We want to offer a palletizing robot arm with its gripper to firms that build packaging lines. They set it inside their own fenced cells, so it has to arrive as one unit that bolts to the floor. Plan on 300 a year. The normal job is one carton at a time, 600 x 400 mm, 340 to 410 mm high, up to 25 kg, six a minute over two shifts. The lids are often only tucked in. Cartons must stay level, and none may fall if the air fails. They go onto pallets 1.5 to 2.4 m from the axis the robot turns on, in loads up to 1.8 m above the floor, and the robot should be able to serve pallets all round it.

Some customers will fit their own tooling. So the arm must carry 185 kg at the flange, tooling included, out to 2.8 m, on the ISO 9409-1-160-6-M10 pattern. The main joints should reach 140 degrees a second in short moves and the tool 305. The halls have 400 V, air at 6 bar, cardboard dust (IP54 please) and 3.2 m of headroom. The floor pads are 1.2 x 0.9 m. Keep it under 2.1 t so that one fork truck can place it.

The line builders will pay about €60,000, so arm, stand and gripper should cost us no more than €36,000 to build. The control cabinet is a separate project. Greasing and a motor change must be possible without taking the arm down. How you make it and who supplies it is up to you.

# The design

**What the pallet and the tooling ask**

1. The gripper holds a carton's underside about 720 mm below the flange, and the wrist pivot sits 159 mm above the flange. The bottom layer on a 150 mm pallet puts the pivot near 1.03 m. A top layer of the lowest cartons puts it near 2.34 m, plus 100 mm to release. I set the shoulder at 1,110 mm, so the longest reach falls near the bottom layers.
2. Carton and gripper weigh about 82 kg. Customers' tooling at 185 kg therefore sizes the arm.

**An arm that keeps its load level**

3. A gantry over pallets on both sides would span about 5 m and needs more than a 1.2 x 0.9 m pad. A jointed arm fits the pad.
4. A driven pitch axis could keep the tool level. It would hold 185 x 9.81 x 0.255 = 463 N m and add a servo, a reducer and a drive channel. Two rods and a triangle do the same job passively. The cost target decides for them, which leaves four driven axes.
5. The links are 1,220 and 1,300 mm. They may open to within 15° of straight, which gives 390 + 2,498 + 255 = 3,143 mm.
6. The forearm motor could sit at the elbow. Motor and reducer weigh 110 kg and would add 110 x 9.81 x 1.22 = 1,300 N m to the shoulder with the lower arm level. The shoulder already holds about 6,000 N m and its drive is good for 6,500. So both arm drives sit on the shoulder line, and a 500 mm crank works the forearm through a rear link.
7. The price of that is a flat loop at full stretch, where the link's lever falls to 105 mm. Holding 3,200 N m then loads it with 30 kN, and peak torque with 150 kN. Its pins are held on both sides, and a spherical roller bearing between crank and lower arm closes the pull. Buffers stop the loop from flattening further.
8. The forearm is aluminium A356, about 56 kg. In iron it would weigh about 90 kg more and add 1,100 N m, again past 6,500.

**Torque and speed, axis by axis**

9. J1 to J3 each have the same type of 8.5 kW motor, and J2 and J3 the same type of reducer and flange. Fewer part numbers serve the cost target.

| Axis | Ratio | Needed | Held / peak | Top speed at 4,000 rpm |
|---|---|---|---|---|
| J1 waist | 168 | about 4,000 kg m² to swing | 3,920 / 9,800 N m | 142°/s |
| J2 shoulder | 170 | 6,000 N m | 6,500 / 16,000 N m | 141°/s |
| J3 forearm | 170 | 3,200 N m | 6,500 / 16,000 N m | 141°/s |
| J4 tool | 55 | no weight to hold, only inertia | 430 / 1,200 N m | 440°/s |

10. J1 reaches full speed in about a second: 9,800 / 4,000 = 2.45 rad/s².
11. A spring balancer would unload J2. I leave it out to save its cost and upkeep, but 6,000 is an estimate, 8% under 6,500: it must be summed from the pieces' masses, and past 6,500 the balancer goes in.

**A full circle at the waist**

12. A fixed stop block would take its own width out of the circle. Instead a dog pushes a slider along a bar, and the hard stop comes 2° beyond ±180°.
13. A runaway at full reach carries 12 kJ at 140°/s. With gears of 34 and 115 teeth the motor could reach 182°/s, where the arm would carry 4,000 x 3.18² / 2 = 20 kJ, and the base has no room for a longer tube. Gears of 28 and 121 teeth on the same centres bring J1's ratio to 39 x 121 / 28 = 168, which caps it at 142°/s and 12.4 kJ. A steel tube with a 3 mm wall would fold at about 115 kN over 108 mm and take just that. The 4,000 is a guess and the motor may still push, so the tube is 60.3 x 3.6 mm. The force grows with about the 1.5th power of the wall, so it folds at 115 x 1.2^1.5 = 151 kN and takes 16.3 kJ, about a third more. It is then renewed. To bear that force, cradle, slider and dog are quenched and tempered 42CrMo4 instead of S355, and the dowels are 24 mm thick instead of 20. Pushing at 9,800 N m, the motor adds 9,800 x 0.108 / 0.305 = 3.5 kJ, which leaves 0.4: the inertia must be worked out and a tube crushed before release.
14. The cables rise through the waist axis. Between clamps, 1,830 mm runs loose over an acetal tray and up the axis, so a half turn twists it 98° per metre. At J4 a rotary union with slip ring passes air and signals.

**Cartons with loose lids**

15. Suction cups would lift by the lid, so I clamp the sides. The gap runs from 280 to 480 mm. A 50 mm cylinder pulls (2,500 - 400) x π/4 x 0.6 = 990 N. At a friction of 0.3 on two faces that holds 594 N, against a carton's 245 N.
16. Check valves trap the air if the supply fails. A toe also swings under the lifted carton. It is folded back for picking and setting down.

**How each family is made at 300 a year**

- Base, motor flanges and upper rod: sand-cast grey iron. Turntable, lower arm, crank and rear link: ductile iron. Forearm, triangle and wrist housing: A356, heat-treated to T6. All need draft and machining stock, and the hollow ones need cores. Patterns pay at this volume, where welding such hollow shapes would take hours each.
- Pedestal: laser-cut S235 plate, welded, with its top faced afterwards. Its parts are flat, so it needs no pattern.
- Pins, trunnions and cable tubes: turned C45 or 42CrMo4, with ground seats.
- Gripper: laser-cut 5052 plate and sawn 6061, welded. Guide seats are machined after welding, so that the shafts line up.
- Bought: motors, reducers with their gears, bearings, seals, pneumatics, rotary union and connectors.

**Order of assembly and service**

1. Weld the pedestal, bolt it down in the shop and fit the cable tray.
2. Build turntable, waist reducer, base and stop upside down on the bench. Lower them on and drive eight M20 from outside.
3. Join crank, rear link and lower arm on the bench, hoist them between the cheeks, then add flanges and motors.
4. Lower in the forearm, push in its trunnions and pin the rear link to it. Add triangle, upper rod, waist motor and wrist.
5. Pin the lower rod and the upper rod's wrist end, and bolt on the gripper.
6. Lay the harnesses, fit the connector panel, close the covers and grease.

Each motor unbolts from outside with its pinion. Pivots and gear rooms have grease nipples.

**Check against the brief**

- Payload 185 kg to 2.8 m: reach is met, at 3,143 mm; holding torque isn't shown until J2's 6,000 N m is summed. The elbow fork is estimated at 185 MPa at peak torque, against a 320 MPa yield. The aluminium wrist fork would see 140 MPa with prongs of 40 mm. They are 52 mm thick, which brings it to 140 x 40 / 52 = 108 MPa, against 110, two thirds of the 165 at which A356-T6 yields. That is too close for an estimate, and fatigue is left out: both forks' stresses must be worked out for it, then tested.
- Pallets 1.5 to 2.4 m out, loads to 1.8 m, all round: reach is met, with the waist's ±180°, but the top layer must come in from its open side, which the buyer hasn't agreed to yet. A carton's underside rises to 1.67 m at most, so it cannot pass over cartons that already stand at 1.8 m.
- Speeds: the gearing allows them; to be tested at full load, where J2 briefly needs 6,000 x 2.44 / 0.85 = 17 kW from an 8.5 kW motor. J2 and J3 give only 3,900 N m without end at 106°/s, so constant fast work at full stretch may overheat them. Their rms torque must be worked out; past 27 N m at the motor it takes a larger one.
- Six cartons a minute: planned moves total 8.5 s, or seven a minute, with the pallet 90° round and 1.3 s for J1 each way. At 2.45 rad/s² J1 takes 1.6 s, which makes 9.1 s, or 6.6 a minute. With the pallet at 180° it takes 2.3 s, which makes 10.5 s, or 5.7 a minute: six isn't shown until J1's inertia with a carton is worked out, then tested.
- Carton size: met. There is 423 mm between toe and front beam, 13 mm more than the tallest carton. With jaws and toe 20 mm higher it would be 403 mm, and a carton of 410 mm would run into the beam. The lower reach takes 20 mm more lift at release.
- Level cartons: met, by the two rod loops, with rods as long as the arms.
- No dropped carton: missed. The toe only backs up the clamp: it reaches 67 mm under a 400 mm carton, short of its middle, and bears 30 N m where a full carton's weight at its tip asks 36. Springs must hold the jaw shut without air, well above 245 / (2 x 0.3) = 408 N, yet let the cylinder open it. With the cylinder's 990 N they squeeze a carton by 1,400 N or more, which its walls must be tested for. The model doesn't have these springs: their force over the jaw's 200 mm, their fixing and a life of over a million strokes a year still have to be worked out.
- Flange pattern, 400 V and 6 bar: met, with six M10 on 160 mm, 400 V motors and a 6 bar clamp.
- IP54: gaskets, glands and seals are in place; to be tested.
- Headroom 3.2 m: met, 2.86 m at the highest pose.
- Pad and delivery as one unit: met, 1,060 x 800 mm, with eyebolt holes in the base to lift the whole robot.
- Mass under 2.1 t: met. The pieces add up to about 1,880 kg, over the 1,650 kg I budgeted.
- Greasing and motor change with the arm up: met, but the arm must be propped before a J2 or J3 motor comes off, because the brake leaves with it. The manual must show where prop or sling goes, and the cover plate round each of these motors must call for it in print, which the model lacks so far.
- €36,000: not costed; every piece must be priced at 300 a year before release.

Two more points stay open. The folded toe needs about 225 mm free behind the jaw face, plus the jaw's opening, so rows must be laid with that side open; the buyer must say if the pallet patterns allow it. The linkage has open pinch points and relies on the fence. The gate must cut the drives, and teaching inside needs an enabling switch and 250 mm/s at most.

The robot can't be released without the jaw's springs. The gate and the enabling switch belong to cell and cabinet.

design.py (build123d, millimetres) builds the pieces and their assembly, and ends with product, the parts list, where each made piece names the folder of its shop programs. Its other words: bodies: what moves as one, the first standing still; joins: how the copies of a body hold; joints: a tree, each at 0 in the pose drawn; stops: copies that meet at the end of a range; loops: pins that close a linkage; couples: gears, screws, belts and cables; followers: pushed along until they touch; order: each copy with the way it comes from, and how far; show: about six seconds of the product at work; stands: false if it is held, hung or bolted down; mounted: what a wall, door or bench holds; pushed: stays until it is moved on; yearly: how many are made in a year; spec: the ratings, loads, sizes and flows of such a product; drives: what moves each axis; tools: tool points with their payload; harnesses: wires and cables with their ends, holds and runs, cut to length. Part 1 of 5:

FILE: design.py
"""Four-axis palletizing robot on its pedestal, with a pneumatic carton clamp."""

import math
from collections import defaultdict, namedtuple
from functools import cache

from build123d import *


# ---------------------------------------------------------------- linkage
SHOULDER_X, SHOULDER_Z = 390, 1110
LOWER_ARM, FOREARM = 1220, 1300
WRIST_OFFSET, FLANGE_DROP = 255, 159
TAIL = (-500, -25)  # crank pin from the shoulder, and tail pin from the elbow
REAR_LEVER, REAR_LEVER_ANGLE = 550, 150  # lower levelling loop
FRONT_LEVER, FRONT_LEVER_ANGLE = 565, 25  # upper levelling loop
LOWER_ROD_Y, UPPER_ROD_Y = 335, 165
DRAFT, CORE_DRAFT = 1.2, 1.5
STOCK = 4  # machining stock on castings
SLIP = 0.04  # clearance of pins and pilots
PLAY = 0.2  # round the pivot caps, and round pilots of 300 and more
TIGHT = 0.09  # goes onto pressed tubes
GRIP, LIGHT_METAL_GRIP = 0.03, 0.05  # interference of bearing seats: m6 and N7, and P7 in aluminium
PUSH = 0.02  # g6: the cones slide on their pins, so that they can be preloaded and taken off again
SHIM = 1  # shims are picked round this size, to preload the tapered roller bearings
LEAD = 1  # lead-in chamfer
EDGE_BREAK = 0.3  # cut edges that a hand meets are chamfered by this much, or tumbled; they are drawn square
DIAMOND_PLAY, DIAMOND_LAND, DIAMOND_WAIST = 0.08, 0.25, 0.8  # a diamond pin's head, the last two in diameters: its two holes may lie 0.16 apart
SEAL_LEAD, WAIST_SEAL_LEAD, WRIST_SEAL_LEAD = (2.25, 4), (2.75, 5), (1.75, 4)  # on the radius and along the shaft: lead-ins for lip seals, to ISO 6194
ZERO_PIN = 10  # reamed holes in which a gauge pin sets each axis to zero

UP, DOWN, FAR, NEAR, FRONT, BACK = (0, 0, 1), (0, 0, -1), (0, 1, 0), (0, -1, 0), (1, 0, 0), (-1, 0, 0)
ON = (Align.CENTER, Align.CENTER, Align.MIN)


def polar(r, angle, about=(0, 0)):
    return about[0] + r * math.cos(math.radians(angle)), about[1] + r * math.sin(math.radians(angle))


def ring(count, r, start=0, about=(0, 0)):
    return [polar(r, start + 360 * k / count, about) for k in range(count)]


def grid(dx, dy, about=(0, 0)):
    return [(about[0] + i * dx / 2, about[1] + j * dy / 2) for i, j in ((-1, -1), (1, -1), (1, 1), (-1, 1))]


def across(points):
    return [(x, s * y) for x, y in points for s in (-1, 1)]


def shifted(points, by):
    return [(p[0] + by[0], p[1] + by[1], *p[2:]) for p in points]


SHOULDER = (SHOULDER_X, SHOULDER_Z)
ELBOW = (SHOULDER_X, SHOULDER_Z + LOWER_ARM)
WRIST = (SHOULDER_X + FOREARM, ELBOW[1])
REAR_PIN, FRONT_PIN = polar(REAR_LEVER, REAR_LEVER_ANGLE), polar(FRONT_LEVER, FRONT_LEVER_ANGLE)
POST_PIN = polar(REAR_LEVER, REAR_LEVER_ANGLE, SHOULDER)
CENTRE = [(0, 0)]

# ---------------------------------------------------------------- screws (ISO 4762, class 12.9, set with thread locker; holes to ISO 273)
Thread = namedtuple("Thread", "pitch core clear head key sink")
M = {3: Thread(0.5, 2.5, 3.4, 5.5, 2.5, 6.5), 4: Thread(0.7, 3.3, 4.5, 7, 3, 8), 6: Thread(1, 5, 6.6, 10, 5, 11), 8: Thread(1.25, 6.8, 9, 13, 6, 15),
     10: Thread(1.5, 8.5, 11, 16, 8, 18), 12: Thread(1.75, 10.2, 13.5, 18, 10, 20), 16: Thread(2, 14, 17.5, 24, 14, 26), 20: Thread(2.5, 17.5, 22, 30, 17, 33),
     24: Thread(3, 21, 26, 36, 19, 40)}

# ---------------------------------------------------------------- pedestal and base
FOOT, FOOT_T, FOOT_HOLE = (1060, 800), 25, (760, 400)  # grouted to the floor, which closes the pedestal from below
ANCHORS = grid(960, 700) + grid(760, 700)
PEDESTAL_TOP, PEDESTAL_W, PEDESTAL_WALL = 532, 546, 12
PEDESTAL_LOW, PEDESTAL_HIGH = 495, 372  # half lengths at the foot and under the top plate
PEDESTAL_H = PEDESTAL_TOP - FOOT_T
PEDESTAL_LEAN = math.degrees(math.atan2(PEDESTAL_LOW - PEDESTAL_HIGH, PEDESTAL_H))
END_WALL_L = (PEDESTAL_H - PEDESTAL_WALL * math.sin(math.radians(PEDESTAL_LEAN))) / math.cos(math.radians(PEDESTAL_LEAN))
PANEL, PANEL_T, PANEL_AT, PANEL_HOLE = (440, 280), 6, 190, (380, 220)  # connector panel
PANEL_SCREWS = grid(410, 250) + grid(136, 250) + ring(2, 205)
HAND_HOLE_SCREWS = [(s * x, z) for s in (-1, 1) for x, z in ((80, 182), (240, 190), (228, 322), (198, 456), (66, 463))]
GASKET_T, GASKET_GAP = 3, 2  # closed-cell foam, squeezed by a third
SLAB, TOP_T, TOP_STOCK, BASE_T = (750, 690), 23, 2, 45  # the top plate is faced after welding
BASE_Z = PEDESTAL_TOP + TOP_T
BASE_BOLTS = across([(x, 310) for x in (340, -205, 240, -100)])  # outside the pedestal's walls and clear of the J1 stop
BASE_DOWELS, BASE_DOWEL_SIZE = [(-290, -310), (290, -310)], (16, 50)  # a round pin and a diamond pin
BASE_EYES = across([(325, 255), (-152, 310)])  # M24 for eyebolts DIN 580, by which the whole robot is lifted
WAIST_ZERO = [(-205, 205)]
BASE_SEAT, BASE_BOSS, BASE_BOSS_R, BASE_SINK, BASE_PARTING = 57, 62, 217, 19, 30
# J1 stop: the dog pushes a bushed slider along a bar and onto a steel tube, 2 degrees past either end of the range
# The tube folds at about 151 kN over 108, and so takes 16 kJ, a third more than a run-away at full speed, load and reach; it is then renewed.
DOG_AT, DOG_D, DOG_T, DOG_TIP, DOG_TONGUE = (305, 0), 100, 38, (385, 0, 22), 10
DOG_SPIGOT, DOG_SCREWS, DOG_SINK, DOG_THREAD, DOG_BOSS_D = (80, 12), ring(2, 22, 0, DOG_AT), 17, 29, 120  # the spigot takes the blow, the screws only its leverage
SLIDER_W, SLIDER_L, SLIDER_LUG, SLIDER_GAP, SLIDER_TRAVEL = 80, 100, (36, 60), 0.5, 79  # the lug's thickness, and its height above the bar
STOP_BAR_D, STOP_BAR_HOLE, STOP_BAR_Z, STOP_BUSH, STOP_TUBE, STOP_RING_L = 40, 40.5, 70, (44, 30), (60.3, 3.6, 150), 12  # bush: outside, length; tube: outside, wall, length
EAR_Y, EAR_T = SLIDER_TRAVEL + SLIDER_L / 2 + STOP_TUBE[2], 40
CRADLE_X, CRADLE_SEAT, CRADLE_L, CRADLE_W, CRADLE_H, CRADLE_FLOOR, CRADLE_WAY = -295, 47, 2 * (EAR_Y + EAR_T), 120, 100, 25, (270, 28)  # the way's length and height
CRADLE_BOLTS, CRADLE_DOWELS, CRADLE_DOWEL, CRADLE_DOWEL_IN = grid(90, 2 * EAR_Y - 40), ring(2, 200, 90), (24, 55), 33  # a hardened round pin takes the blow, a diamond pin squares the cradle

# ---------------------------------------------------------------- motors, gears and reducers
Motor = namedtuple("Motor", "square flange length cap cap_d pilot circle screw shaft shaft_l key key_h key_l end_screw plug")
MAIN = Motor(180, 22, 283, 30, 76, 114.3, 200, 12, 35, 79, 10, 8, 56, 8, 46)
SMALL = Motor(130, 14, 172, 30, 84, 110, 145, 8, 24, 45, 8, 7, 28, 6, 28)
Gear = namedtuple("Gear", "module teeth width")
WAIST_PINION, WAIST_WHEEL = Gear(2.5, 28, 32), Gear(2.5, 121, 30)
ARM_PINION, ARM_WHEEL = Gear(2, 18, 20), Gear(2, 51, 16)
WRIST_PINION, WRIST_WHEEL = Gear(2, 52, 22), Gear(2, 86, 18)
BACKLASH = 0.05  # off each gear: pinions and centre gears come with their reducers, case-hardened and ground to ISO 1328 grade 6
Pinion = namedtuple("Pinion", "gear motor length hub hub_from neck floor sink")  # measured from the toothed end
PINIONS = {"waist": Pinion(WAIST_PINION, MAIN, 91, 56, 32, 56, 25, 10), "arm": Pinion(ARM_PINION, MAIN, 189, 56, 105, 28, 123, 30),
           "wrist": Pinion(WRIST_PINION, SMALL, 43, 42, 22, 42, 8, 0)}
CHIP_ROOM = 6  # recess in which the keyway runs out


def centres(a, b):
    return a.module * (a.teeth + b.teeth) / 2


Hollow = namedtuple("Hollow", "outer body carrier bore sleeve step height pilot pilot_h top grip ratio")  # radii; heights above the output face
WAIST_RV = Hollow(245, 210, 200, 64, 85, 45, 133, 185, 10, 150, 35, 39)
WRIST_RV = Hollow(111, 88, 80, 26, 42, 30, 85, 90, 6, 105, 18, 33)
WAIST_Z = BASE_Z + BASE_SEAT
TABLE_Z = WAIST_Z + WAIST_RV.height
WAIST_MOTOR_ANGLE, WAIST_MOTOR_Z, WAIST_MOTOR_FACE = 238, 865, 242
WAIST_MOTOR = polar(centres(WAIST_PINION, WAIST_WHEEL), WAIST_MOTOR_ANGLE)
WAIST_CASE_BOLTS, WAIST_CARRIER_BOLTS, WAIST_WHEEL_BOLTS = ring(16, 228, WAIST_MOTOR_ANGLE)[1:], ring(12, 150, 15), ring(6, 76)
WAIST_TUBE, WAIST_SEAL = (120, 110, 230), (120, 140, 12)  # outside, bore, length; shaft, outside, width
WAIST_TUBE_Z, WAIST_ROOF, TABLE_DECK = 580, 800, 820
GLAND_D, GLAND_FLANGE, GLAND_T, GLAND_SCREWS, GLAND_GRIP, GLAND_BORE = 80, 112, 5, ring(3, 48, 60), -48, 40  # closes the waist tube and grips the cables
GREASE_WAY, PLUG_THREAD = 9, 10  # outlets lie beyond the gearing, so that new grease drives the old through it
WAIST_DRAIN = [(88, 0)]  # under the reducer
WAIST_DOWEL, WAIST_DOWEL_SIZE, WAIST_DOWEL_OUT = [(150, 0)], (12, 30), 12  # a diamond pin clocks the carrier on the base, so that their drains meet

ARM_RV_L, ARM_RV_FLANGE, ARM_RV_SEAT, ARM_RV_PILOT = 140, 95, 130, 320
ARM_CASE_BOLTS, ARM_CARRIER_BOLTS, CHEEK_BOLTS = ring(16, 175, 11.25), ring(12, 125, 15), ring(16, 170, 11.25)
RV_PINS, RV_PIN_CIRCLE, RV_PIN_R, RV_THROW = 60, 140, 4.5, 1.5
RV_DISCS, RV_DISC_T, RV_GEAR_Z = (47, 71), 22, 122
RV_CRANKS = ring(3, centres(ARM_PINION, ARM_WHEEL))
J2_FACE, J3_FACE = -285, 245  # where the two carriers meet their motor flanges
FLANGE_D, FLANGE_T, SPIGOT_D, SPIGOT_L, FLANGE_PILOT, FLANGE_PILOT_L = 380, 26, 300, 36, 220, 5
FLANGE_L = FLANGE_T + SPIGOT_L
CHEEK_SINK, CHEEK_THREAD, CARRIER_SINK = 13, 20, 20
LID_T, LID_SCREWS = 2, ring(4, 172, 45)
LID_EYE, LID_EYE_D = (-43, 137), 50
FLANGE_PORTS, PORT_THREAD = [(100, 0), (0, 100)], 14  # grease inlet, and a vent for the first filling
ARM_DRAIN_ANGLE, CRANK_DRAIN_ANGLE, CRANK_EYE_ANGLE, HUB_DRAIN = 135, 112.5, 135, 15  # grease outlets behind the gears; M12 for an eyebolt
CENTRE_BEARING, CENTRE_BOSS_R, CENTRE_SHOULDER_D = (80, 140, 40), 92, 94  # closes the rear link's pull between crank and lower arm
CENTRE_RIBS = [(-62, 215), (190, 140)]  # from its boss to the lower arm's walls
SHOULDER_ZERO = [polar(200, 225)]  # one pin through far cheek, crank and lower arm
O_RINGS = {"Motor O-ring": (118, 3), "Arm case O-ring": (325, 3), "Arm carrier O-ring": (224, 2), "Waist case O-ring": (390, 4), "Waist carrier O-ring": (200, 4),
           "Wrist case O-ring": (184, 2), "Wrist carrier O-ring": (98, 2)}  # each lies between the grease and its bolt circle

# ---------------------------------------------------------------- pivots
PIN_FLANGE_T, PIN_BOSS, PIN_GAP, PIN_SINK = 14, 50, 5, 8
EYE_R, EYE_W, CONES = 55, 70, 46  # CONES: over the back faces of an eye's two cones
EYE_AT = PIN_BOSS + PIN_GAP + EYE_W / 2  # from the pin's flange to the middle of the eye
PIN_SHOULDER, CAP_AT, CAP_L, CAP_NECK = EYE_AT - CONES / 2, EYE_AT + CONES / 2, 24, (EYE_W - CONES) / 2 + 2
CRANK_PRONG = 64  # from the rear link's middle to the outside of the crank's near prong
TAIL_SLEEVE_L, CRANK_SLEEVE_L = (EYE_AT + y - CAP_AT for y in (EYE_AT, CRANK_PRONG))
Pin = namedtuple("Pin", "bearing seal rib_d flange screws length")  # lip seals to ISO 6194
LINK_PIN = Pin((40, 68, 19), (50, 72, 8), 61, 100, ring(4, 38, 45), 124)  # levelling rods: tapered roller bearings 32008
DRIVE_PIN = Pin((50, 80, 20), (60, 85, 8), 73, 104, ring(4, 42, 45), 144)  # rear link, in double shear: tapered roller bearings 32010
PIN_FACE_D, PIN_THREAD, PIN_RECESS = 124, 28, (40, 10)
BIG_BEARING, BIG_SEAL = (70, 100, 20), (80, 105, 10)  # tapered roller bearing 32914; lip seal to ISO 6194
TRUNNION_D, TRUNNION_T, TRUNNION_BOSS, TRUNNION_BORE, TRUNNION_FLOOR, TRUNNION_SINK = 154, 16, 85, 50, 40, 10
SEAL_ROOM, INNER_SEAL, INNER_SEAL_ROOM = 14, (70, 90, 7), 12
# Each pivot is greased behind its bearings; the outer seals face outward, and let the old grease out.
PIVOT_WAY, NIPPLE_THREAD = 3, 7  # M6 nipples with a taper thread
NOSE_NIPPLE, TRIANGLE_NIPPLE, LINK_NIPPLES = 80, 240, (270, 90)  # their angles in the side view
BIG_SEAT, BIG_SEAT_D, BIG_FACE_D = SEAL_ROOM + BIG_BEARING[2], BIG_BEARING[1] - LIGHT_METAL_GRIP, 160
TRUNNION_SHOULDER = SHIM + TRUNNION_BOSS + PIN_GAP + SEAL_ROOM
TRUNNION_L = TRUNNION_SHOULDER + BIG_BEARING[2] + INNER_SEAL_ROOM + 2
TRUNNION_SCREWS, JACK_SCREWS, PIVOT_CAP_T, PIVOT_CAP_THREAD = ring(6, 62, 30), ring(2, 62), 3, 11
ELBOW_HALF, WRIST_HALF = 100, 70  # forearm bosses
ELBOW_FORK, WRIST_FORK = ELBOW_HALF + PIN_GAP + TRUNNION_BOSS, WRIST_HALF + PIN_GAP + TRUNNION_BOSS
TRIANGLE_HUB, TRIANGLE_HUB_R, TRIANGLE_RIB_D = (210, 290), 85, 92
NUT_D, NUT_T, SPACER_T = 65, 12, SEAL_ROOM + 1

# ---------------------------------------------------------------- turntable
DISC_R, DISC_UNDER, DISC_TOP, TIE_TOP = 312, 748, 781, 796
GUARD_T, GUARD_SCREWS = 3, [polar(285, angle) for angle in (40, 130, 165, 195, 268, 320)]
NEAR_CHEEK_R, FAR_CHEEK_R, NEAR_CHEEK, RECESS_R = 252, 212, (-345, -290), 203
NEAR_SEAT, FAR_SEAT = J2_FACE - SPIGOT_L, J3_FACE + SPIGOT_L
FAR_FRAME, FAR_WEB, CORE_JOINTS = (248, 278), 222, (-285, 256)
CHEEK_INSIDE, SADDLE_R = (-256, 205), 164  # the cheeks are thick round the reducers, which are lowered in from above
CROSS_WALL, CROSS_WALL_T, CROSS_WALL_TOP = 138, 52, 896  # ties the cheeks together and carries the rear buffers
WALL_BUFFERS = [(CROSS_WALL, y) for y in (-148, -94, 30, 84)]  # two end J2's backward swing and two the crank's fall
CHEEK_EYES, DISC_EYE, EYE_THREAD = [(-318, NEAR_CHEEK_R), (264, FAR_CHEEK_R + 2)], (-268, 0), 30  # M16 for eyebolts
TIE_POSTS, TIE_POST_TOP, TIE_POST_EYE = {2: (36, -160), 3: (36, 160)}, 884, 10  # the cables of J2 and J3 are tied down on these, under the crank's swing
POST_BOSS = LOWER_ROD_Y - EYE_AT
VISE_LUG_W, VISE_LUG_CUT = 50, 160  # a lug by which the casting is held upside down; it is milled off afterwards
STAND_RING, STAND_Y = (175, 205), DISC_R + 3  # a ring on which the casting lies on its side; it is milled off too
VISE_LUG = polar(FAR_CHEEK_R + 1 + VISE_LUG_CUT / 2, 90, SHOULDER)
POST_BRACKET, POST_BRACKET_ANGLE = (-125, 1030), 85
BUFFER_D, BUFFER_T, BUFFER_THREAD = 50, 15, 18
STOP_AT, STOP_TILT, STOP_YS = (460, 854), 44, (-100, -30)  # buffers that end the lower arm's forward swing
CRANK_STOP_R, CRANK_STOP_ANGLE, CRANK_STOP_Y = 236, -57, 100  # buffer that ends the crank's forward swing
J2_RANGE, J3_RANGE, J3_LEAD, J3_LAG, OVERRUN = (-44, 100), (-10, 126), 62, 75, 2  # buffers keep J3 within its lead and lag of J2, and stand just beyond each range
WAIST_NIPPLE, WAIST_NIPPLE_Y = (WAIST_MOTOR[0], 812), -238
RIM_NOTCH, RIM_NOTCHES = (16, 3), [[polar(r, angle, SHOULDER) for r in (RECESS_R - 10, NEAR_CHEEK_R + 10)] for angle in (90, 210, 330)]

# ---------------------------------------------------------------- links: outlines run round circles (x, z, r); a negative r is a hollow
ARM_WALL, HUB_R, HUB = 11, 218, (-250, 62)
ARM_SEAT, ARM_SEAT_D = J2_FACE + ARM_RV_SEAT, 380
LOWER_ARM_SIDE = [(0, 0, 204), (484, 200, -300), (384, 770, -200), (10, 975, 200), (28, 1222, 92), (0, LOWER_ARM, 86), (-158, 1110, -100), (-531, 790, -500), (-107, 250, -60)]
LOWER_ARM_FRONT = [(-133, -300, 20), (58, -300, 0), (58, 212, 150), (133, 405, 200), (133, 780, 120), (186, 920, 120), (186, 1400, 0), (-186, 1400, 0), (-186, 920, 120), (-133, 780, 120)]
CROTCH, FORK_GAP = 970, 150
RIB_GAP, RIB_ROOT_R = 112, 22  # two ribs inside each prong carry its trunnion boss down to the front and rear walls
PRONG_POCKETS = ([(-12, 994, 22), (162, 994, 22), (74, 1140, 22), (-24, 1140, 22)],
                 [(205, 985, 20), (270, 985, 20), (270, 1370, 20), (-120, 1370, 20), (-120, 1230, 20), (56, 1230, 20)])  # between the ribs, and round them
HATCH, HATCH_HOLE, HATCH_SINK, HATCH_SCREWS = (172, 100), (124, 76), 1.5, ring(2, 76)  # hand holes, which are core prints too
ARM_WINDOWS = [(7, 100), (7, 300)]  # the straight of the outline that each lies on, and how far along
ARM_BUFFERS, ARM_BUFFER_X = [(-42, 908), (42, 908)], 212
REAR_LUG, LINK_ROOM = (-176, -66), (-300, -134, -130, 134, 20)
TAIL_PAD, TAIL_BUFFERS = -255, ring(2, 26)  # the pad under the forearm's tail, and its buffers on the lower arm, which end the elbow's opening
FOREARM_WALL = 12
FOREARM_SIDE = [(*TAIL, 66), (-265, -188, -200), (-172, -42, -58), (0, -22, 100), (48, -40, 116), (312, -68, -142), (1120, 322, 400), (FOREARM, 0, 77), (1150, 472, -400), (235, -12, 300), (-88, 114, 180), (-570, 362, -300)]
FOREARM_TOP = [(-600, -86, 0), (-330, -86, 500), (-170, -97, 500), (350, -97, 2000), (1050, -67, 2000), (1400, -67, 0), (1400, 67, 0), (1050, 67, 2000), (350, 97, 2000), (-170, 97, 500), (-330, 86, 500), (-600, 86, 0)]
FOREARM_WINDOWS = [(8, 120), (8, 370), (8, 620), (9, 210)]
TIE_BARS, TIE_BAR_D = [(250, 125), (675, 50), (1055, -25)], 16  # cross bars with a tongue for a cable tie
PLUG_AT, PLUG_SCREWS, PLUG_HEADS, PLUG_PAD, PLUG_W = 495, ring(2, 20, 90), 1.2, 14, 68  # the harnesses meet on a bracket that hangs between two hatches
PLUG_PATH = [(45, -144), (45, -PLUG_PAD), (-15, -PLUG_PAD)]
Coupler = namedtuple("Coupler", "plug d flats out at")  # bulkhead couplers: thread, nuts, length to each side, place on the bracket
COUPLERS = {"Drive": Coupler("M23 8", 23, 27, 22, (-14, -86)), "Encoder": Coupler("M17 7", 17, 21, 20, (16, -124)),
            "Signals": Coupler("M12 8", 12, 17, 18, (20, -88)), "Air": Coupler("fitting", 14, 17, 18, (-18, -124))}
FOREARM_LUG_R, LUG_SEAT, LUG_SINK = 21, (25, 10), (22, 16)  # three feet on the far flank, with seats for the fixture's hollow dowels
REAR_LINK_SIDE = [(0, 0, EYE_R + 5), (110, 300, -200), (110, LOWER_ARM - 300, -200), (0, LOWER_ARM, EYE_R + 5), (-25, LOWER_ARM - 315, 200), (-25, 315, 200)]
CRANK_R, CRANK_HUB, CRANK_PARTING, CRANK_BACK = 203, (68, J3_FACE - ARM_RV_SEAT), 88, 113
CRANK_SIDE = [(0, 0, CRANK_R), (-287, 173, -130), (*TAIL, 66)]
CRANK_TOP = [(-600, 2 - CRANK_PRONG, 0), (-320, 2 - CRANK_PRONG, 40), (-232, CRANK_HUB[0], 40), (250, CRANK_HUB[0], 0), (250, CRANK_BACK, 0), (-300, CRANK_BACK, 200),
             (-420, EYE_AT + STOCK, 200), (-600, EYE_AT + STOCK, 0)]
CRANK_SLOT = [(-600, -170, 20), (-375, -170, 20), (-375, -8, 60), (-300, 66, 6), (-600, 66, 20)]
CRANK_POCKET = [(-346, -92, 14), (-282, -104, 14), (-282, 8, 14), (-312, 8, 14), (-346, -28, 14)]  # hollows the fork's root
STUB = (HUB[1] - 1 - CENTRE_BEARING[2], HUB[1] - 1)  # the crank's seat for the centre bearing
TRIANGLE_PARTING, TRIANGLE_R = 250, 144
FRONT_POCKET, REAR_POCKET = ([(*polar(195, angle), 100), (*polar(length - 170, angle), 74)] for length, angle in ((FRONT_LEVER, FRONT_LEVER_ANGLE), (REAR_LEVER, REAR_LEVER_ANGLE)))
FRONT_BOSS = UPPER_ROD_Y + EYE_AT
TRIANGLE_BRACKET = polar(205, REAR_LEVER_ANGLE)
TOOLING_D, TOOLING = 7, {  # holes by which the castings are held and located for machining
    "turntable": [(-105, 900), (-120, 1270), (110, 1270)], "lower arm": [(216, 160), (100, 1030)], "crank": [(-200, -128), (36, 228)],
    "forearm": [(-330, 176), (250, 298), (700, 186)],
    "rear link": [(-157, z) for z in (330, 890)], "upper rod": [(x, 0) for x in (150, 1150)], "triangle": [polar(400, FRONT_LEVER_ANGLE), polar(380, REAR_LEVER_ANGLE), (0, -112)],
    "wrist": [(120, -70), (120, 55), (378, -48)], "lever": [(200, 100), (425, 205)], "carriage": [(-240, 0), *across([(-180, 228)])]}
BRACKET_HOLES, BRACKET_THREAD, BRACKET_FACE = [(0, -14), (0, 14)], 12, 70
BRACKET_W, BRACKET_T, BRACKET_FOOT, BRACKET_TONGUE, BRACKET_LIFT = 50, 5, 20, 115, 32
TIE_EYE, TIE_EYES, TIE_IN = 10, (-13, 13), 15  # a cable tie is threaded through two eyes, this far from the tongue's end

# ---------------------------------------------------------------- wrist, from its pivot
J4 = (WRIST_OFFSET, 0)
WRIST_MOTOR = (WRIST_OFFSET, -centres(WRIST_PINION, WRIST_WHEEL))
TOOL_FLANGE_D, TOOL_FLANGE_T, TOOL_PILOT = 200, 24, 100  # ISO 9409-1-160-6-M10
TOOL_BOLTS, TOOL_DOWEL, TOOL_SPIGOT, TOOL_SINK = ring(6, 80, 30), [(80, 0)], 90, 11
WRIST_RV_Z = TOOL_FLANGE_T - FLANGE_DROP
WRIST_SEAT, WRIST_ROOF, WRIST_DECK, WRIST_MOTOR_Z = WRIST_RV_Z + WRIST_RV.height, -5, 12, 20
WRIST_CASE_BOLTS, WRIST_CARRIER_BOLTS, WRIST_WHEEL_BOLTS = ring(12, 101, 315)[:10], ring(6, 61), ring(6, 35)
WRIST_TUBE, WRIST_TUBE_IN, WRIST_SEAL = (45, 39, 162), 12, (45, 62, 8)
SEALS = {"Pin seal": LINK_PIN.seal, "Drive pin seal": DRIVE_PIN.seal, "Pivot seal": BIG_SEAL, "Inner pivot seal": INNER_SEAL, "Waist seal": WAIST_SEAL, "Wrist seal": WRIST_SEAL}
LEVER_BOSS, LEVER_RIM = UPPER_ROD_Y - EYE_AT, (104, 20)  # the rim's bore and height
WRIST_PAD, WRIST_PAD_D, WRIST_FACE_D, WRIST_MOTOR_FACE = (200, 0), 76, 240, 176
WRIST_BRACKET = ring(2, 18, 90, WRIST_PAD)
WRIST_NIPPLE, WRIST_NIPPLE_Y = (WRIST_OFFSET, -4), -214
WRIST_DRAIN_R, WRIST_DRAIN_ANGLE, WRIST_DRAIN_Z, WRIST_DRAIN_D, TOOL_DRAIN_L = 36, 138, 15, 6, 68  # out through the tool flange, under the reducer
WRIST_DRAIN = [polar(WRIST_DRAIN_R, WRIST_DRAIN_ANGLE)]
TOOL_DOWEL_SIZE, TOOL_DOWEL_IN, CARRIER_DOWEL_ANGLE = (10, 24), 14, 102
CARRIER_DOWEL = [polar(66, CARRIER_DOWEL_ANGLE)]  # the spigot centres the tool flange, and a diamond pin clocks it
WRIST_ZERO = [(123, ZERO_PIN)]  # at zero, a pin in this hole touches one in the tool flange's rim
UNION_D, UNION_H, UNION_FLANGE, UNION_SCREWS, UNION_FACE_D = 50, 56, (64, 8), grid(52, 52), 90  # rotary union and slip ring over J4
UNION_PLUG, UNION_LUG, UNION_PORTS = 24, (8, 3.5), (-8, 8)  # its rotor goes into the cable tube, whose two notches turn it
FORK_POCKET = [(88, -60, 8), (180, -63, 8), (180, -30, 8), (140, -28, 40), (88, 6, 6)]
YOKE, YOKE_TOP = (44, -120, 210, 96, 8), 8  # ties both trunnion bosses to the gear housing
NOSE_ROOM_R, NOSE_ROOM_ANGLE, YOKE_ROOT_R = 93, 64, 25  # the yoke clears the forearm's nose and nipples at the end of J3's range, and blends into the bosses
NOSE_ROOM = [(*polar(r, NOSE_ROOM_ANGLE), NOSE_ROOM_R) for r in (0, 100)]

# ---------------------------------------------------------------- gripper, from the tool flange
PLATE = 8
FRAME_BACK, FRAME_FRONT, FRAME_HALF, FRAME_TOP, RAIL_H, DECK_T = -453, 202, 520, -194, 77, 10
DECK_Z = FRAME_TOP + DECK_T
RAIL_YS = (-516, -365, 365, 516)
RAIL_HOLES, RAIL_EYES = [(-359 + 65.5 * k, -235) for k in range(8)], [(-424, -233), (165, -233)]
MOUNT_T, MOUNT_TUBE = 15, (120, 8)
Gusset = namedtuple("Gusset", "angle reach eye")  # they run from the mount flange out over the inner rails and the front beam, so that none ends on a bare wall
GUSSETS, GUSSET_H, GUSSET_KNEE, GROMMET_HOLE = {"Gusset": Gusset(117, 414, (250, 30)), "Front gusset": Gusset(55, 346, (200, 30))}, (-MOUNT_T - DECK_Z, 14), (160, 92), 30
GUIDE_Y, GUIDE_Z, GUIDE_D, GUIDE_END, GUIDE_THREAD = 150, -238, 25, 255, 20
CYLINDER_Z, CYLINDER_L, CYLINDER_BOLTS, STROKE, ROD_OUT = -228, 306, grid(46.5, 46.5), 200, 50  # ISO 15552, bore 50
CYLINDER_X = FRAME_FRONT - PLATE
ROD_SHOULDER, ROD_THREAD = CYLINDER_L + 37, 32
COUPLING_D, COUPLING_L, COUPLING_THREAD, COUPLING_STUD = 41, 50, 20, 22  # floating coupling between rod and lug
COUPLING_X = CYLINDER_X - ROD_SHOULDER - ROD_OUT - ROD_THREAD + COUPLING_THREAD
LUG_X = COUPLING_X - COUPLING_L
JAW_FACE, JAW_HALF, JAW_BOTTOM, JAW_FOOT, RIB_BACK, RIB_TOP = -128, 270, -600, -686, -223, -235
RIB_YS = (-266, -70, 70, 266)
BLOCK, BLOCK_XS, BLOCK_BOLTS = (67, 76, 51.5), (-228, -58), grid(50, 54)  # linear bushing blocks SC25, two on each shaft to take the jaw's moment
REAR_BEAM_T, WELD_STOCK, SEAT_W, SUPPORT_SEAT = 12, 2, 84, (84, 1)  # the seats of blocks and supports are milled after welding
CYLINDER_BOSS = (40, 4)  # centring boss on the rear cap, to ISO 15552
# The toe swings up under a carton that is clamped and lifted, and folds back behind the jaw to pick it and to set it down.
TOE_HINGE, TOE_ROD_D, TOE_ROD_L, TOE_SWING = (-207, -642), 16, 2 * JAW_HALF + 40, 180
TOE_HEEL, TOE_ROOT, TOE_TIP, TOE_HALF, TOE_Z, TOE_BEVEL = -172, -140, -61, 98, -723, (4, 15)
TOE_ARM_T, TOE_HUB_D, TOE_PIN, TOE_BUSH, TOE_COLLAR_W = 12, 30, 5, (18, 24, 1), 12  # bush: outside, flange, its thickness
BELT_PITCH, BELT_L, BELT_W, BELT_T, PULLEY_Y, PULLEY_L, PULLEY_PIN = 5, 545, 32, 1.5, 79, 48, 42  # toothed belt AT5
TOE_PULLEY_R, VANE_PULLEY_R = (teeth * BELT_PITCH / 2 / math.pi for teeth in (36, 24))
BELT_SPAN = (BELT_L - math.pi * (TOE_PULLEY_R + VANE_PULLEY_R)) / 2
VANE_RISE = round(BELT_SPAN - (TOE_PULLEY_R - VANE_PULLEY_R) ** 2 / 2 / BELT_SPAN, 1)
VANE_AT, VANE_Y, VANE_BODY, VANE_PILOT, VANE_SHAFT = (TOE_HINGE[0], TOE_HINGE[1] + VANE_RISE), 136, (110, 90), (30, 3), (17, 50)  # vane actuator behind the jaw
VANE_SCREWS, VANE_FOOT, VANE_BOLTS, VANE_SLOT = ring(4, 40, 45), JAW_FACE - PLATE - VANE_AT[0], [(-40, 42), (-40, 76)], 3
CARRIAGE_Z = GUIDE_Z - 26
FIXED_HALF, FIXED_T, FIXED_TOP, FIXED_BOTTOM = 555, 5, -264, -445
FIXED_SCREWS = [(y, -282) for y in (-330, -230, -75, 75, 230, 330)]
SUPPORT_D, SUPPORT_T, SUPPORT_HOLES = 40, 12, ring(2, 30)
GUIDES = [(-GUIDE_Y, GUIDE_Z), (GUIDE_Y, GUIDE_Z)]
SUPPORT_SCREWS = [p for at in GUIDES for p in shifted(SUPPORT_HOLES, at)]
REST_Y, REST_Z, REST_FROM, REST_L, REST_SIZE, REST_WALL, REST_GROOVE, PAD_Z = 442, -280, -360, 220, 50, 5, (11, 6, 2.5), -266  # groove: from the middle, width, depth
DECK_PADS = across([(x, FRAME_HALF - 17) for x in (-434, -134, 183)])


# ================================================================ features
def side(y):
    """Sketch plane at y, drawn in (x, z)."""
    return Plane.XZ.offset(-y)


def level(z):
    return Plane.XY.offset(z)


def end(x):
    """Sketch plane at x, drawn in (y, z)."""
    return Plane.YZ.offset(x)


def facing(at, angle, y=0):
    """Plane through (x, z) whose normal lies at that angle in the side view; its x runs along y."""
    nx, nz = polar(1, angle)
    return Plane((at[0], y, at[1]), x_dir=FAR, z_dir=(nx, 0, nz))


def swung(points, angle):
    """Side view points, turned about the origin as a joint turns them."""
    return [(*polar(math.hypot(x, z), math.degrees(math.atan2(z, x)) - angle), *rest) for x, z, *rest in points]


def corners(points):
    """The circles in the corners of an anticlockwise polygon of (x, y, radius)."""
    circles = []
    for before, (x, y, r), after in zip(points[-1:] + points[:-1], points, points[1:] + points[:1]):
        a, b = (Vector(before[:2]) - Vector(x, y)).normalized(), (Vector(after[:2]) - Vector(x, y)).normalized()
        centre = Vector(x, y) + (a + b) * (r / abs(a.cross(b).Z))
        circles.append((centre.X, centre.Y, math.copysign(r, b.cross(a).Z)))
    return circles


def box(x0, y0, x1, y1, r=0):
    return corners([(x0, y0, r), (x1, y0, r), (x1, y1, r), (x0, y1, r)])


def tangent(a, b):
    """The angle of the outward normal of a belt that runs from circle a to circle b."""
    return math.degrees(math.atan2(b[1] - a[1], b[0] - a[0]) - math.acos((a[2] - b[2]) / math.dist(a[:2], b[:2])))


def outline(circles, inset=0):
    """The face inside a belt that runs anticlockwise round circles (x, y, r), drawn in by inset."""
    circles = [(x, y, r and r - inset) for x, y, r in circles]
    if len(circles) == 1:
        return Face(Wire.make_circle(circles[0][2], Plane((*circles[0][:2], 0))))
    pairs = list(zip(circles, circles[1:] + circles[:1]))
    normals = [tangent(a, b) for a, b in pairs]
    edges = []
    for (a, b), arrive, leave in zip(pairs, normals[-1:] + normals[:-1], normals):
        turn = (leave - arrive) % 360 if a[2] > 0 else -((arrive - leave) % 360)
        if a[2]:
            edges.append(Edge.make_three_point_arc(*(polar(a[2], arrive + turn * k / 2, a) for k in range(3))))
        edges.append(Edge.make_line(polar(a[2], leave, a), polar(b[2], leave, b)))
    return Face(Wire(edges))


def prism(circles, plane, length, edge=0, inset=0):
    """An outline extruded from a plane, with both rims rounded."""
    solid = Solid.extrude(plane * outline(circles, inset), plane.z_dir * length)
    return solid.fillet(edge, [e for f in solid.faces().filter_by(plane) for e in f.edges()]) if edge else solid


def tapered(circles, plane, length, edge=0):
    """Like a prism, but drafted away from its plane."""
    solid = Solid.make_loft([(plane.offset(z) * outline(circles, abs(z) * math.tan(math.radians(CORE_DRAFT)))).outer_wire() for z in (0, length)], ruled=True)
    return solid.fillet(edge, [e for f in solid.faces().filter_by(plane) for e in f.edges()]) if edge else solid


def slab(circles, y0, y1, parting=0, edge=0, inset=0, within=None):
    """A side outline from y0 to y1, drafted away from the parting, trimmed to a second view, with both rims rounded."""
    widest = min(max(parting, y0), y1)
    wires = [(side(y) * outline(circles, inset + abs(y - widest) * math.tan(math.radians(DRAFT)))).outer_wire() for y in sorted({y0, widest, y1})]
    solid = Solid.make_loft(wires, ruled=True)
    if within:
        solid = (solid & within).solids()[0]
    flanks = {e for f in solid.faces() if abs(f.normal_at().Y) > 0.5 for e in f.edges()}
    rims = [e for f in solid.faces() if abs(f.normal_at().Y) < 0.5 for e in f.edges() if e in flanks]
    return solid.fillet(edge, rims) if edge else solid


def boss(at, r, y0, y1, parting=0, edge=0):
    return slab([(*at, r)], y0, y1, parting, edge)


def bevelled(solid, way, size, edge=0):
    """Bevels the rim of the end face that looks along way, and rounds that of the other end."""
    axis = Axis((0, 0, 0), way)
    solid = solid.chamfer(size, None, solid.faces().filter_by(axis).sort_by(axis)[-1].edges())
    return solid.fillet(edge, solid.faces().filter_by(axis).sort_by(axis)[0].edges()) if edge else solid


def turned(profile, plane=Plane.XY, mode=Mode.ADD):
    """Revolves a profile of (radius, height) about the plane's normal."""
    section = Face(Wire.make_polygon([plane.from_local_coords((r, 0, z)) for r, z in profile]))
    revolve(section, Axis(plane.origin, plane.z_dir), mode=mode)


def rounds(plane, points, d, length, mode=Mode.ADD):
    """Cylinders from a plane; a negative length runs against its normal."""
    add([Solid.make_cylinder(d / 2, abs(length), Plane(plane.from_local_coords(p), z_dir=plane.z_dir * length)) for p in points], mode=mode)


def drill(plane, points, d, depth):
    rounds(plane, points, d, depth, Mode.SUBTRACT)


def stepped(plane, points, way, steps):
    """Cutters for holes whose wall runs through (diameter, depth); a negative way runs against the plane's normal."""
    profile, mouths = [(0, steps[0][1]), *steps, (0, steps[-1][1])], [Plane(plane.from_local_coords(p), z_dir=plane.z_dir * way) for p in points]
    return [Solid.revolve(Face(Wire.make_polygon([at.from_local_coords((d / 2, 0, z)) for d, z in profile])), 360, Axis(at.origin, at.z_dir)) for at in mouths]


def seat(plane, points, d, depth):
    """Bores with a lead-in."""
    add(stepped(plane, points, depth, [(d + 2 * LEAD, 0), (d, LEAD), (d, abs(depth))]), mode=Mode.SUBTRACT)


def core_depth(size, depth):
    return depth + math.copysign(math.ceil(3 * M[size].pitch), depth)


def tap(plane, points, size, depth):
    """Blind tapped holes."""
    core, deep = M[size].core, abs(depth)
    add(stepped(plane, points, depth, [(size, 0), (size, deep), (core, deep), (core, core_depth(size, deep))]), mode=Mode.SUBTRACT)


def counterbore(plane, points, size, sink, depth):
    m = M[size]
    add(stepped(plane, points, depth, [(m.sink, 0), (m.sink, sink), (m.clear, sink), (m.clear, abs(depth))]), mode=Mode.SUBTRACT)


def countersink(plane, points, size, depth):
    head, clear = 2.24 * size, M[size].clear
    add(stepped(plane, points, depth, [(head + 1, -0.5), (clear, (head - clear) / 2), (clear, abs(depth))]), mode=Mode.SUBTRACT)


def blind_hole(plane, d, depth):
    """A hole under a plane's origin, with the drill's point."""
    turned([(0, 0), (d / 2, 0), (d / 2, -depth), (0, -depth - 0.3 * d)], plane, Mode.SUBTRACT)


def grease_outlet(plane, depth):
    """A way into a gear room, with a thread for a flush plug."""
    blind_hole(plane, GREASE_WAY, depth)
    drill(plane, CENTRE, 10, -PLUG_THREAD)


def way_start(depth):
    """The tap drill goes most of a long way, and the thin drill the rest."""
    return max(core_depth(6, NIPPLE_THREAD), depth - 8 * PIVOT_WAY)


def nipple_holes(piece):
    """Thread and way for each nipple of a piece's pivots."""
    core = M[6].core
    mouth, cone = [(6, -1), (6, NIPPLE_THREAD), (core, NIPPLE_THREAD)], 0.3 * (core - PIVOT_WAY)
    add([cutter for face, depth in NIPPLES[piece]
         for cutter in stepped(face, CENTRE, -1, [*mouth, (core, way_start(depth)), (PIVOT_WAY, way_start(depth) + cone), (PIVOT_WAY, depth)])], mode=Mode.SUBTRACT)


def nipple_face(circle, angle, y=0):
    """Where a nipple stands on a circle (x, z, r) of a side outline."""
    return facing(polar(circle[2] - abs(y) * math.tan(math.radians(DRAFT)), angle, circle), angle, y)


def o_groove(plane, bore, cord, way):
    """Face groove for an O-ring, which it squeezes by a fifth."""
    r, deep = bore / 2, way * 0.8 * cord
    turned([(r, 0), (r + 1.3 * cord, 0), (r + 1.3 * cord, deep), (r, deep)], plane, Mode.SUBTRACT)


@cache
def teeth(gear):
    """Involute spur outline, 20 degrees, with a tooth on +x."""
    pitch_r = gear.module * gear.teeth / 2
    base, root, tip = pitch_r * math.cos(math.radians(20)), pitch_r - 1.25 * gear.module, pitch_r + gear.module

    def half(r):
        roll = [math.acos(min(base / at, 1)) for at in (pitch_r, r)]
        return math.degrees((math.pi * gear.module / 2 - BACKLASH) / (2 * pitch_r) + math.tan(roll[0]) - roll[0] - math.tan(roll[1]) + roll[1])

    foot, edges = max(base, root), []
    radii = (foot, (2 * foot + tip) / 3 + gear.module / 5, tip)
    for k in range(gear.teeth):
        at = 360 * k / gear.teeth
        for way in (-1, 1):
            edges.append(Edge.make_three_point_arc(*(polar(r, at + way * half(r)) for r in radii)))
            if foot > root:
                edges.append(Edge.make_line(polar(root, at + way * half(foot)), polar(foot, at + way * half(foot))))
        edges.append(Edge.make_line(polar(tip, at - half(tip)), polar(tip, at + half(tip))))
        edges.append(Edge.make_line(polar(root, at + half(foot)), polar(root, at + 360 / gear.teeth - half(foot))))
    return Face(Wire(edges))


def motor_bolts(motor, about=(0, 0)):
    return ring(4, motor.circle / 2, 45, about)


def bracket_holes(at, angle):
    return [polar(y, angle + 90, at) for _, y in BRACKET_HOLES]


def hatch_face(circles, k, along):
    """A hatch's seat on the straight that leaves circle k of a side outline."""
    angle = tangent(*circles[k:k + 2])
    origin, x_dir, z_dir = (side(0).from_local_coords(p) for p in (polar(along, angle + 90, polar(circles[k][2] - HATCH_SINK, angle, circles[k])), polar(1, angle + 90), polar(1, angle)))
    return Plane(origin, x_dir, z_dir)


def hatch_core(face):
    """The part of a core that forms a hand hole, and the flat seat round it."""
    def section(length, low, high, r):
        points = [face.from_local_coords((x * length / 2, 0, z)) for x, z in ((1, low), (-1, low), (-1, high), (1, high))]
        return corners([(p.X, p.Z, r) for p in points])

    add(slab(section(HATCH_HOLE[0], -60, 50, 36), -HATCH_HOLE[1] / 2, HATCH_HOLE[1] / 2, edge=30))
    add(slab(section(HATCH[0] + 8, -20, 70, 10), -HATCH[1] / 2 - 2, HATCH[1] / 2 + 2).split(face, Keep.TOP))


ARM_HATCHES = [hatch_face(LOWER_ARM_SIDE, *at) for at in ARM_WINDOWS]
FOREARM_HATCHES = [hatch_face(FOREARM_SIDE, *at) for at in FOREARM_WINDOWS]
PLUG_SEAT = hatch_face(FOREARM_SIDE, FOREARM_WINDOWS[0][0], PLUG_AT)
BELLY, BELLY_HOLES = hatch_face(FOREARM_SIDE, 5, 690).offset(HATCH_SINK), ring(2, 25, 90)  # tapped for the user's equipment
ARM_FRONT, ARM_FRONT_HOLES = hatch_face(LOWER_ARM_SIDE, 2, 60), ring(2, 118, 90)  # likewise
STOP_FACE = facing(STOP_AT, STOP_TILT)
CRANK_STOP = facing(polar(CRANK_STOP_R, CRANK_STOP_ANGLE, SHOULDER), CRANK_STOP_ANGLE + 90, CRANK_STOP_Y)
TAIL_STOP = facing(*shifted(swung([(TAIL_PAD, -BUFFER_T)], -J3_LAG), (0, LOWER_ARM)), 90 + J3_LAG)
ARM_DRAIN, CRANK_DRAIN, CRANK_EYE = (facing(polar(r, angle), angle, y) for r, angle, y in (
    (HUB_R, ARM_DRAIN_ANGLE, ARM_SEAT + HUB_DRAIN), (CRANK_R, CRANK_DRAIN_ANGLE, CRANK_HUB[1] - HUB_DRAIN), (CRANK_R, CRANK_EYE_ANGLE, CRANK_PARTING)))
ARM_DRAIN = ARM_DRAIN.offset(-2.8)  # the hub's draft
DRAIN_FLOOR = 148  # the radius to which both are drilled
TOOL_DRAIN, TOOL_ZERO = (Plane((*polar(TOOL_FLANGE_D / 2, angle), WRIST_DRAIN_Z), x_dir=UP, z_dir=(*polar(1, angle), 0)) for angle in (WRIST_DRAIN_ANGLE, 180))
ELBOW_NIPPLE = tangent(*FOREARM_SIDE[2:4])  # on the straight behind the elbow
ELBOW_FEED_R = FOREARM_SIDE[3][2] + Vector(FOREARM_SIDE[3][:2]).dot(Vector(polar(1, ELBOW_NIPPLE)))
ELBOW_FEED_Y, NOSE_FEED_Y = (half - BIG_SEAT - (INNER_SEAL_ROOM - INNER_SEAL[2]) / 2 for half in (ELBOW_HALF, WRIST_HALF))
NIPPLES = {  # face, and depth of the way
    "Rear link": [(nipple_face(circle, angle), 25) for circle, angle in zip(REAR_LINK_SIDE[::3], LINK_NIPPLES)],
    "Upper rod": [(nipple_face((x, 0, EYE_R + 1), 90), 27) for x in (0, FOREARM)],
    "Rod eye": [(nipple_face((0, 0, EYE_R), 180), 26)],
    "Forearm": [(nipple_face(circle, angle, way * y), depth) for way in (-1, 1)
                for circle, angle, y, depth in (((0, 0, ELBOW_FEED_R), ELBOW_NIPPLE, ELBOW_FEED_Y, 67), (FOREARM_SIDE[7], NOSE_NIPPLE, NOSE_FEED_Y, 33))]}
TRIANGLE_FEED, TRIANGLE_FEED_L = facing(polar(TRIANGLE_R, TRIANGLE_NIPPLE), TRIANGLE_NIPPLE, TRIANGLE_PARTING), TRIANGLE_R + 2 - TRIANGLE_RIB_D / 2

# ================================================================ castings, as cast and as machined
@cache
def base_casting():
    with BuildPart() as base:
        for z in (-STOCK, BASE_T):
            extrude(level(BASE_PARTING) * outline(box(-SLAB[0] / 2, -SLAB[1] / 2, SLAB[0] / 2, SLAB[1] / 2, 25)), z - BASE_PARTING, taper=DRAFT)
        fillet(base.edges().group_by(Axis.Z)[-1], 5)
        turned([(0, BASE_T), (BASE_BOSS_R, BASE_T), (BASE_BOSS_R - 2, BASE_BOSS + STOCK), (195, BASE_BOSS + STOCK), (194, BASE_SEAT + STOCK), (0, BASE_SEAT + STOCK)])
        fillet(base.edges().filter_by(GeomType.CIRCLE).sort_by(SortBy.RADIUS)[-1], 6)
        turned([(0, -STOCK), (51, -STOCK), (49, BASE_PARTING), (52, BASE_BOSS), (0, BASE_BOSS)], mode=Mode.SUBTRACT)
        extrude(level(BASE_T) * outline(shifted(box(-CRADLE_W / 2, -CRADLE_L / 2, CRADLE_W / 2, CRADLE_L / 2, 4), (CRADLE_X, 0))), CRADLE_SEAT + STOCK - BASE_T, taper=DRAFT)
        for pocket in (box(230, -220, 340, 220, 30), box(-340, -150, -230, 150, 30), box(-65, 228, 180, 312, 30), box(-65, -312, 180, -228, 30)):
            with BuildPart(mode=Mode.SUBTRACT) as hollow:
                extrude(level(-STOCK) * outline(pocket), 30, taper=5)
                fillet(hollow.edges().group_by(Axis.Z)[-1], 8)
    return base.part


def make_base():
    with BuildPart() as base:
        add(base_casting())
        split(bisect_by=Plane.XY)
        split(bisect_by=level(BASE_BOSS), keep=Keep.BOTTOM)
        seat(level(BASE_BOSS), CENTRE, 2 * WAIST_RV.carrier, BASE_SEAT - BASE_BOSS)
        seat(level(BASE_SEAT), CENTRE, WAIST_TUBE[0], WAIST_TUBE_Z - WAIST_Z)
        drill(Plane.XY, CENTRE, WAIST_TUBE[1], BASE_SEAT)
        counterbore(Plane.XY, WAIST_CARRIER_BOLTS, 16, CARRIER_SINK, BASE_SEAT)
        counterbore(level(BASE_T), BASE_BOLTS, 20, BASE_SINK, -BASE_T)
        drill(Plane.XY, BASE_DOWELS, 16, CRADLE_SEAT)
        drill(Plane.XY, WAIST_DOWEL, WAIST_DOWEL_SIZE[0], BASE_SEAT)
        drill(Plane.XY, BASE_EYES, 24, BASE_T)
        drill(Plane.XY, WAIST_DRAIN, M[10].core, BASE_SEAT)
        drill(Plane.XY, WAIST_DRAIN, 10, PORT_THREAD)
        drill(Plane.XY, WAIST_ZERO, ZERO_PIN, BASE_T)
        add(prism(box(CRADLE_X - CRADLE_W, -CRADLE_L, CRADLE_X + CRADLE_W / 2 + 1, CRADLE_L), level(CRADLE_SEAT), STOCK), mode=Mode.SUBTRACT)
        drill(Plane.XY, shifted(CRADLE_BOLTS, (CRADLE_X, 0)), 16, CRADLE_SEAT)
        drill(Plane.XY, shifted(CRADLE_DOWELS, (CRADLE_X, 0)), CRADLE_DOWEL[0], CRADLE_SEAT)
    return base.part


def pin_relief(at, y, way):
    """A cast lead-in where a pin's bore runs out."""
    turned([(0, 0), (29, 0), (27, 2 * way), (0, 2 * way)], Plane((at[0], y, at[1]), z_dir=FAR), Mode.SUBTRACT)


@cache
def turntable_casting():
    under, (sx, sz) = DISC_UNDER, SHOULDER
    toe, chin = (277, under + 1), (505, 896)
    with BuildPart() as table:
        add(bevelled(tapered([(0, 0, DISC_R)], level(under), DISC_TOP - under), DOWN, 3, 5))
        add(bevelled(tapered([(0, 0, 205)], level(under + 2), TABLE_DECK - under - 4), UP, 9))  # gear hump
        fillet(table.edges(Select.NEW), 10)
        add(tapered(box(30, -275, 175, 260, 12), level(under + 4), TIE_TOP - under - 4, 6))  # ties both cheeks into the hump
        add(tapered([(0, 0, 250)], level(under + 5), TABLE_Z - STOCK - under - 5))
        add(tapered([(*DOG_AT, DOG_BOSS_D / 2 + 2)], level(TABLE_DECK), TABLE_Z - STOCK - TABLE_DECK).split(facing((240, DISC_UNDER), 124), Keep.BOTTOM))  # boss for the dog
        rounds(level(WAIST_ROOF), CENTRE, GLAND_FLANGE + 6, TABLE_DECK + STOCK - WAIST_ROOF)
        for x, y in TIE_POSTS.values():
            add(tapered(box(x - 10, y - 26, x + 10, y + 26, 7), level(WAIST_ROOF + 2), TIE_POST_TOP - WAIST_ROOF - 2, 4))
        add(tapered([(*WAIST_MOTOR, 70.5)], level(under + 2), 100))
        add(bevelled(tapered(shifted(box(-91, -91, 91, 91, 22), WAIST_MOTOR), level(WAIST_MOTOR_Z - 26), 26 + STOCK), DOWN, 2))
        add(slab(corners([(20, toe[1], 12), (*toe, 20), (540, 919, 12), (sx, sz, 12), (185, 1072, 12), (28, 888, 60)]), -304, -262, CORE_JOINTS[0], 7))  # near web
        add(slab(corners([(205, toe[1] + 1, 6), (toe[0] - 2, toe[1] + 1, 20), (chin[0] - 3, chin[1], 12), (475, 935, 12)]), -283, 265))  # apron
        add(slab(corners([(350, 818, 8), (530, 818, 8), (430, 905, 8)]), -142, 12, edge=3))  # buffer block
        add(prism(box(-255, -120, 70, 120), STOP_FACE, 150), mode=Mode.SUBTRACT)
        frame = [(-118, toe[1] + 14, 14), (toe[0] - 6, toe[1] + 20, 20), (chin[0] - 40, chin[1] + 46, 60), (sx, sz, FAR_CHEEK_R - 8), (90, 1395, -80), (*POST_PIN, 70), (-110, 1200, 60)]
        add(slab(frame, *FAR_FRAME, edge=7) - slab(box(-70, 845, 100, 1215, 55), 240, 290))  # far frame
        add(bevelled(boss(SHOULDER, NEAR_CHEEK_R, NEAR_CHEEK[0] - STOCK, CHEEK_INSIDE[0], CORE_JOINTS[0]), FAR, 6, 10))
        add(bevelled(boss(SHOULDER, FAR_CHEEK_R, CHEEK_INSIDE[1], FAR_SEAT + STOCK, CORE_JOINTS[1]), NEAR, 2))
        wall = [(-280, under + 8, 10), (262, under + 8, 10), (262, 1130, 10), (235, 1130, 10), (122, CROSS_WALL_TOP, 14), (-186, CROSS_WALL_TOP, 14), (-250, 985, 10), (-280, 985, 10)]
        half = CROSS_WALL_T / 2 + 4
        add(prism(corners(wall), end(CROSS_WALL - CROSS_WALL_T), 2 * CROSS_WALL_T) & tapered(box(CROSS_WALL - half, -DISC_R, CROSS_WALL + half, DISC_R), level(under), 400))
        add(slab(corners([(150, under + 10, 10), (toe[0] - 10, under + 10, 20), (480, 915, 10), (sx, sz, 10), (150, 1060, 10)]), FAR_WEB, FAR_FRAME[0] + 12, edge=5))  # far web
        add(slab(box(70, under + 2, 184, DISC_TOP - 1, 4), -310, -240, edge=2))  # pad and wedge on the rim
        add(slab(corners([(14, DISC_TOP - 4, 3), (74, DISC_TOP - 4, 3), (58, 807, 3)]), -307, -280, edge=2))
        add(prism([(sx, sz, STAND_RING[1])], side(STAND_Y), STAND_Y - FAR_SEAT) - prism([(sx, sz, STAND_RING[0])], side(STAND_Y), STAND_Y - FAR_SEAT))
        add(bevelled(boss(POST_PIN, 58, POST_BOSS - STOCK, POST_BOSS + PIN_BOSS), FAR, 2))
        pin_relief(POST_PIN, POST_BOSS + PIN_BOSS, -1)
        add(bevelled(boss(WAIST_NIPPLE, 18, WAIST_NIPPLE_Y, WAIST_MOTOR[1]), NEAR, 1.5))
        add(boss(POST_BRACKET, 32, FAR_FRAME[0] + 10, FAR_SEAT + STOCK))
        add(prism(box(sx - VISE_LUG_W / 2, sz + FAR_CHEEK_R - 6, sx + VISE_LUG_W / 2, POST_PIN[1] + 70, 3), side(FAR_FRAME[1]), 26))
        drill(side(CHEEK_INSIDE[1]), [SHOULDER], 2 * HUB_R + 16, CHEEK_INSIDE[1] - CHEEK_INSIDE[0])  # room for the two hubs
        block = swung([(CRANK_R + 5, 0, 4), (CRANK_R + 5, -95, 4), (242, -95, 4), (CRANK_STOP_R + 30, -20, 10), (CRANK_STOP_R + 30, 0, 4)], -CRANK_STOP_ANGLE)
        add(prism(corners(shifted(block, SHOULDER)), side(FAR_FRAME[0] + 8), FAR_FRAME[0] + 36 - CRANK_STOP_Y, 3))  # stop block
        add(prism([(sx, sz, SADDLE_R), (sx, sz + 300, SADDLE_R)], side(FAR_FRAME[0] - 1), FAR_FRAME[0] - 1 - NEAR_CHEEK[1]), mode=Mode.SUBTRACT)
        drill(side(400), [SHOULDER], SPIGOT_D - 2 * STOCK, 800)
        drill(side(NEAR_SEAT - STOCK), [SHOULDER], 2 * (RECESS_R - STOCK), 50)
        add(bevelled(tapered([(0, 0, WAIST_RV.pilot - STOCK)], level(WAIST_ROOF - 70), 70), UP, 4), mode=Mode.SUBTRACT)
        drill(level(TABLE_Z), CENTRE, GLAND_D - 2 * STOCK, 100)
        add(bevelled(tapered([(*WAIST_MOTOR, 54)], level(TABLE_Z + 133), -120), DOWN, 2), mode=Mode.SUBTRACT)
    return table.part
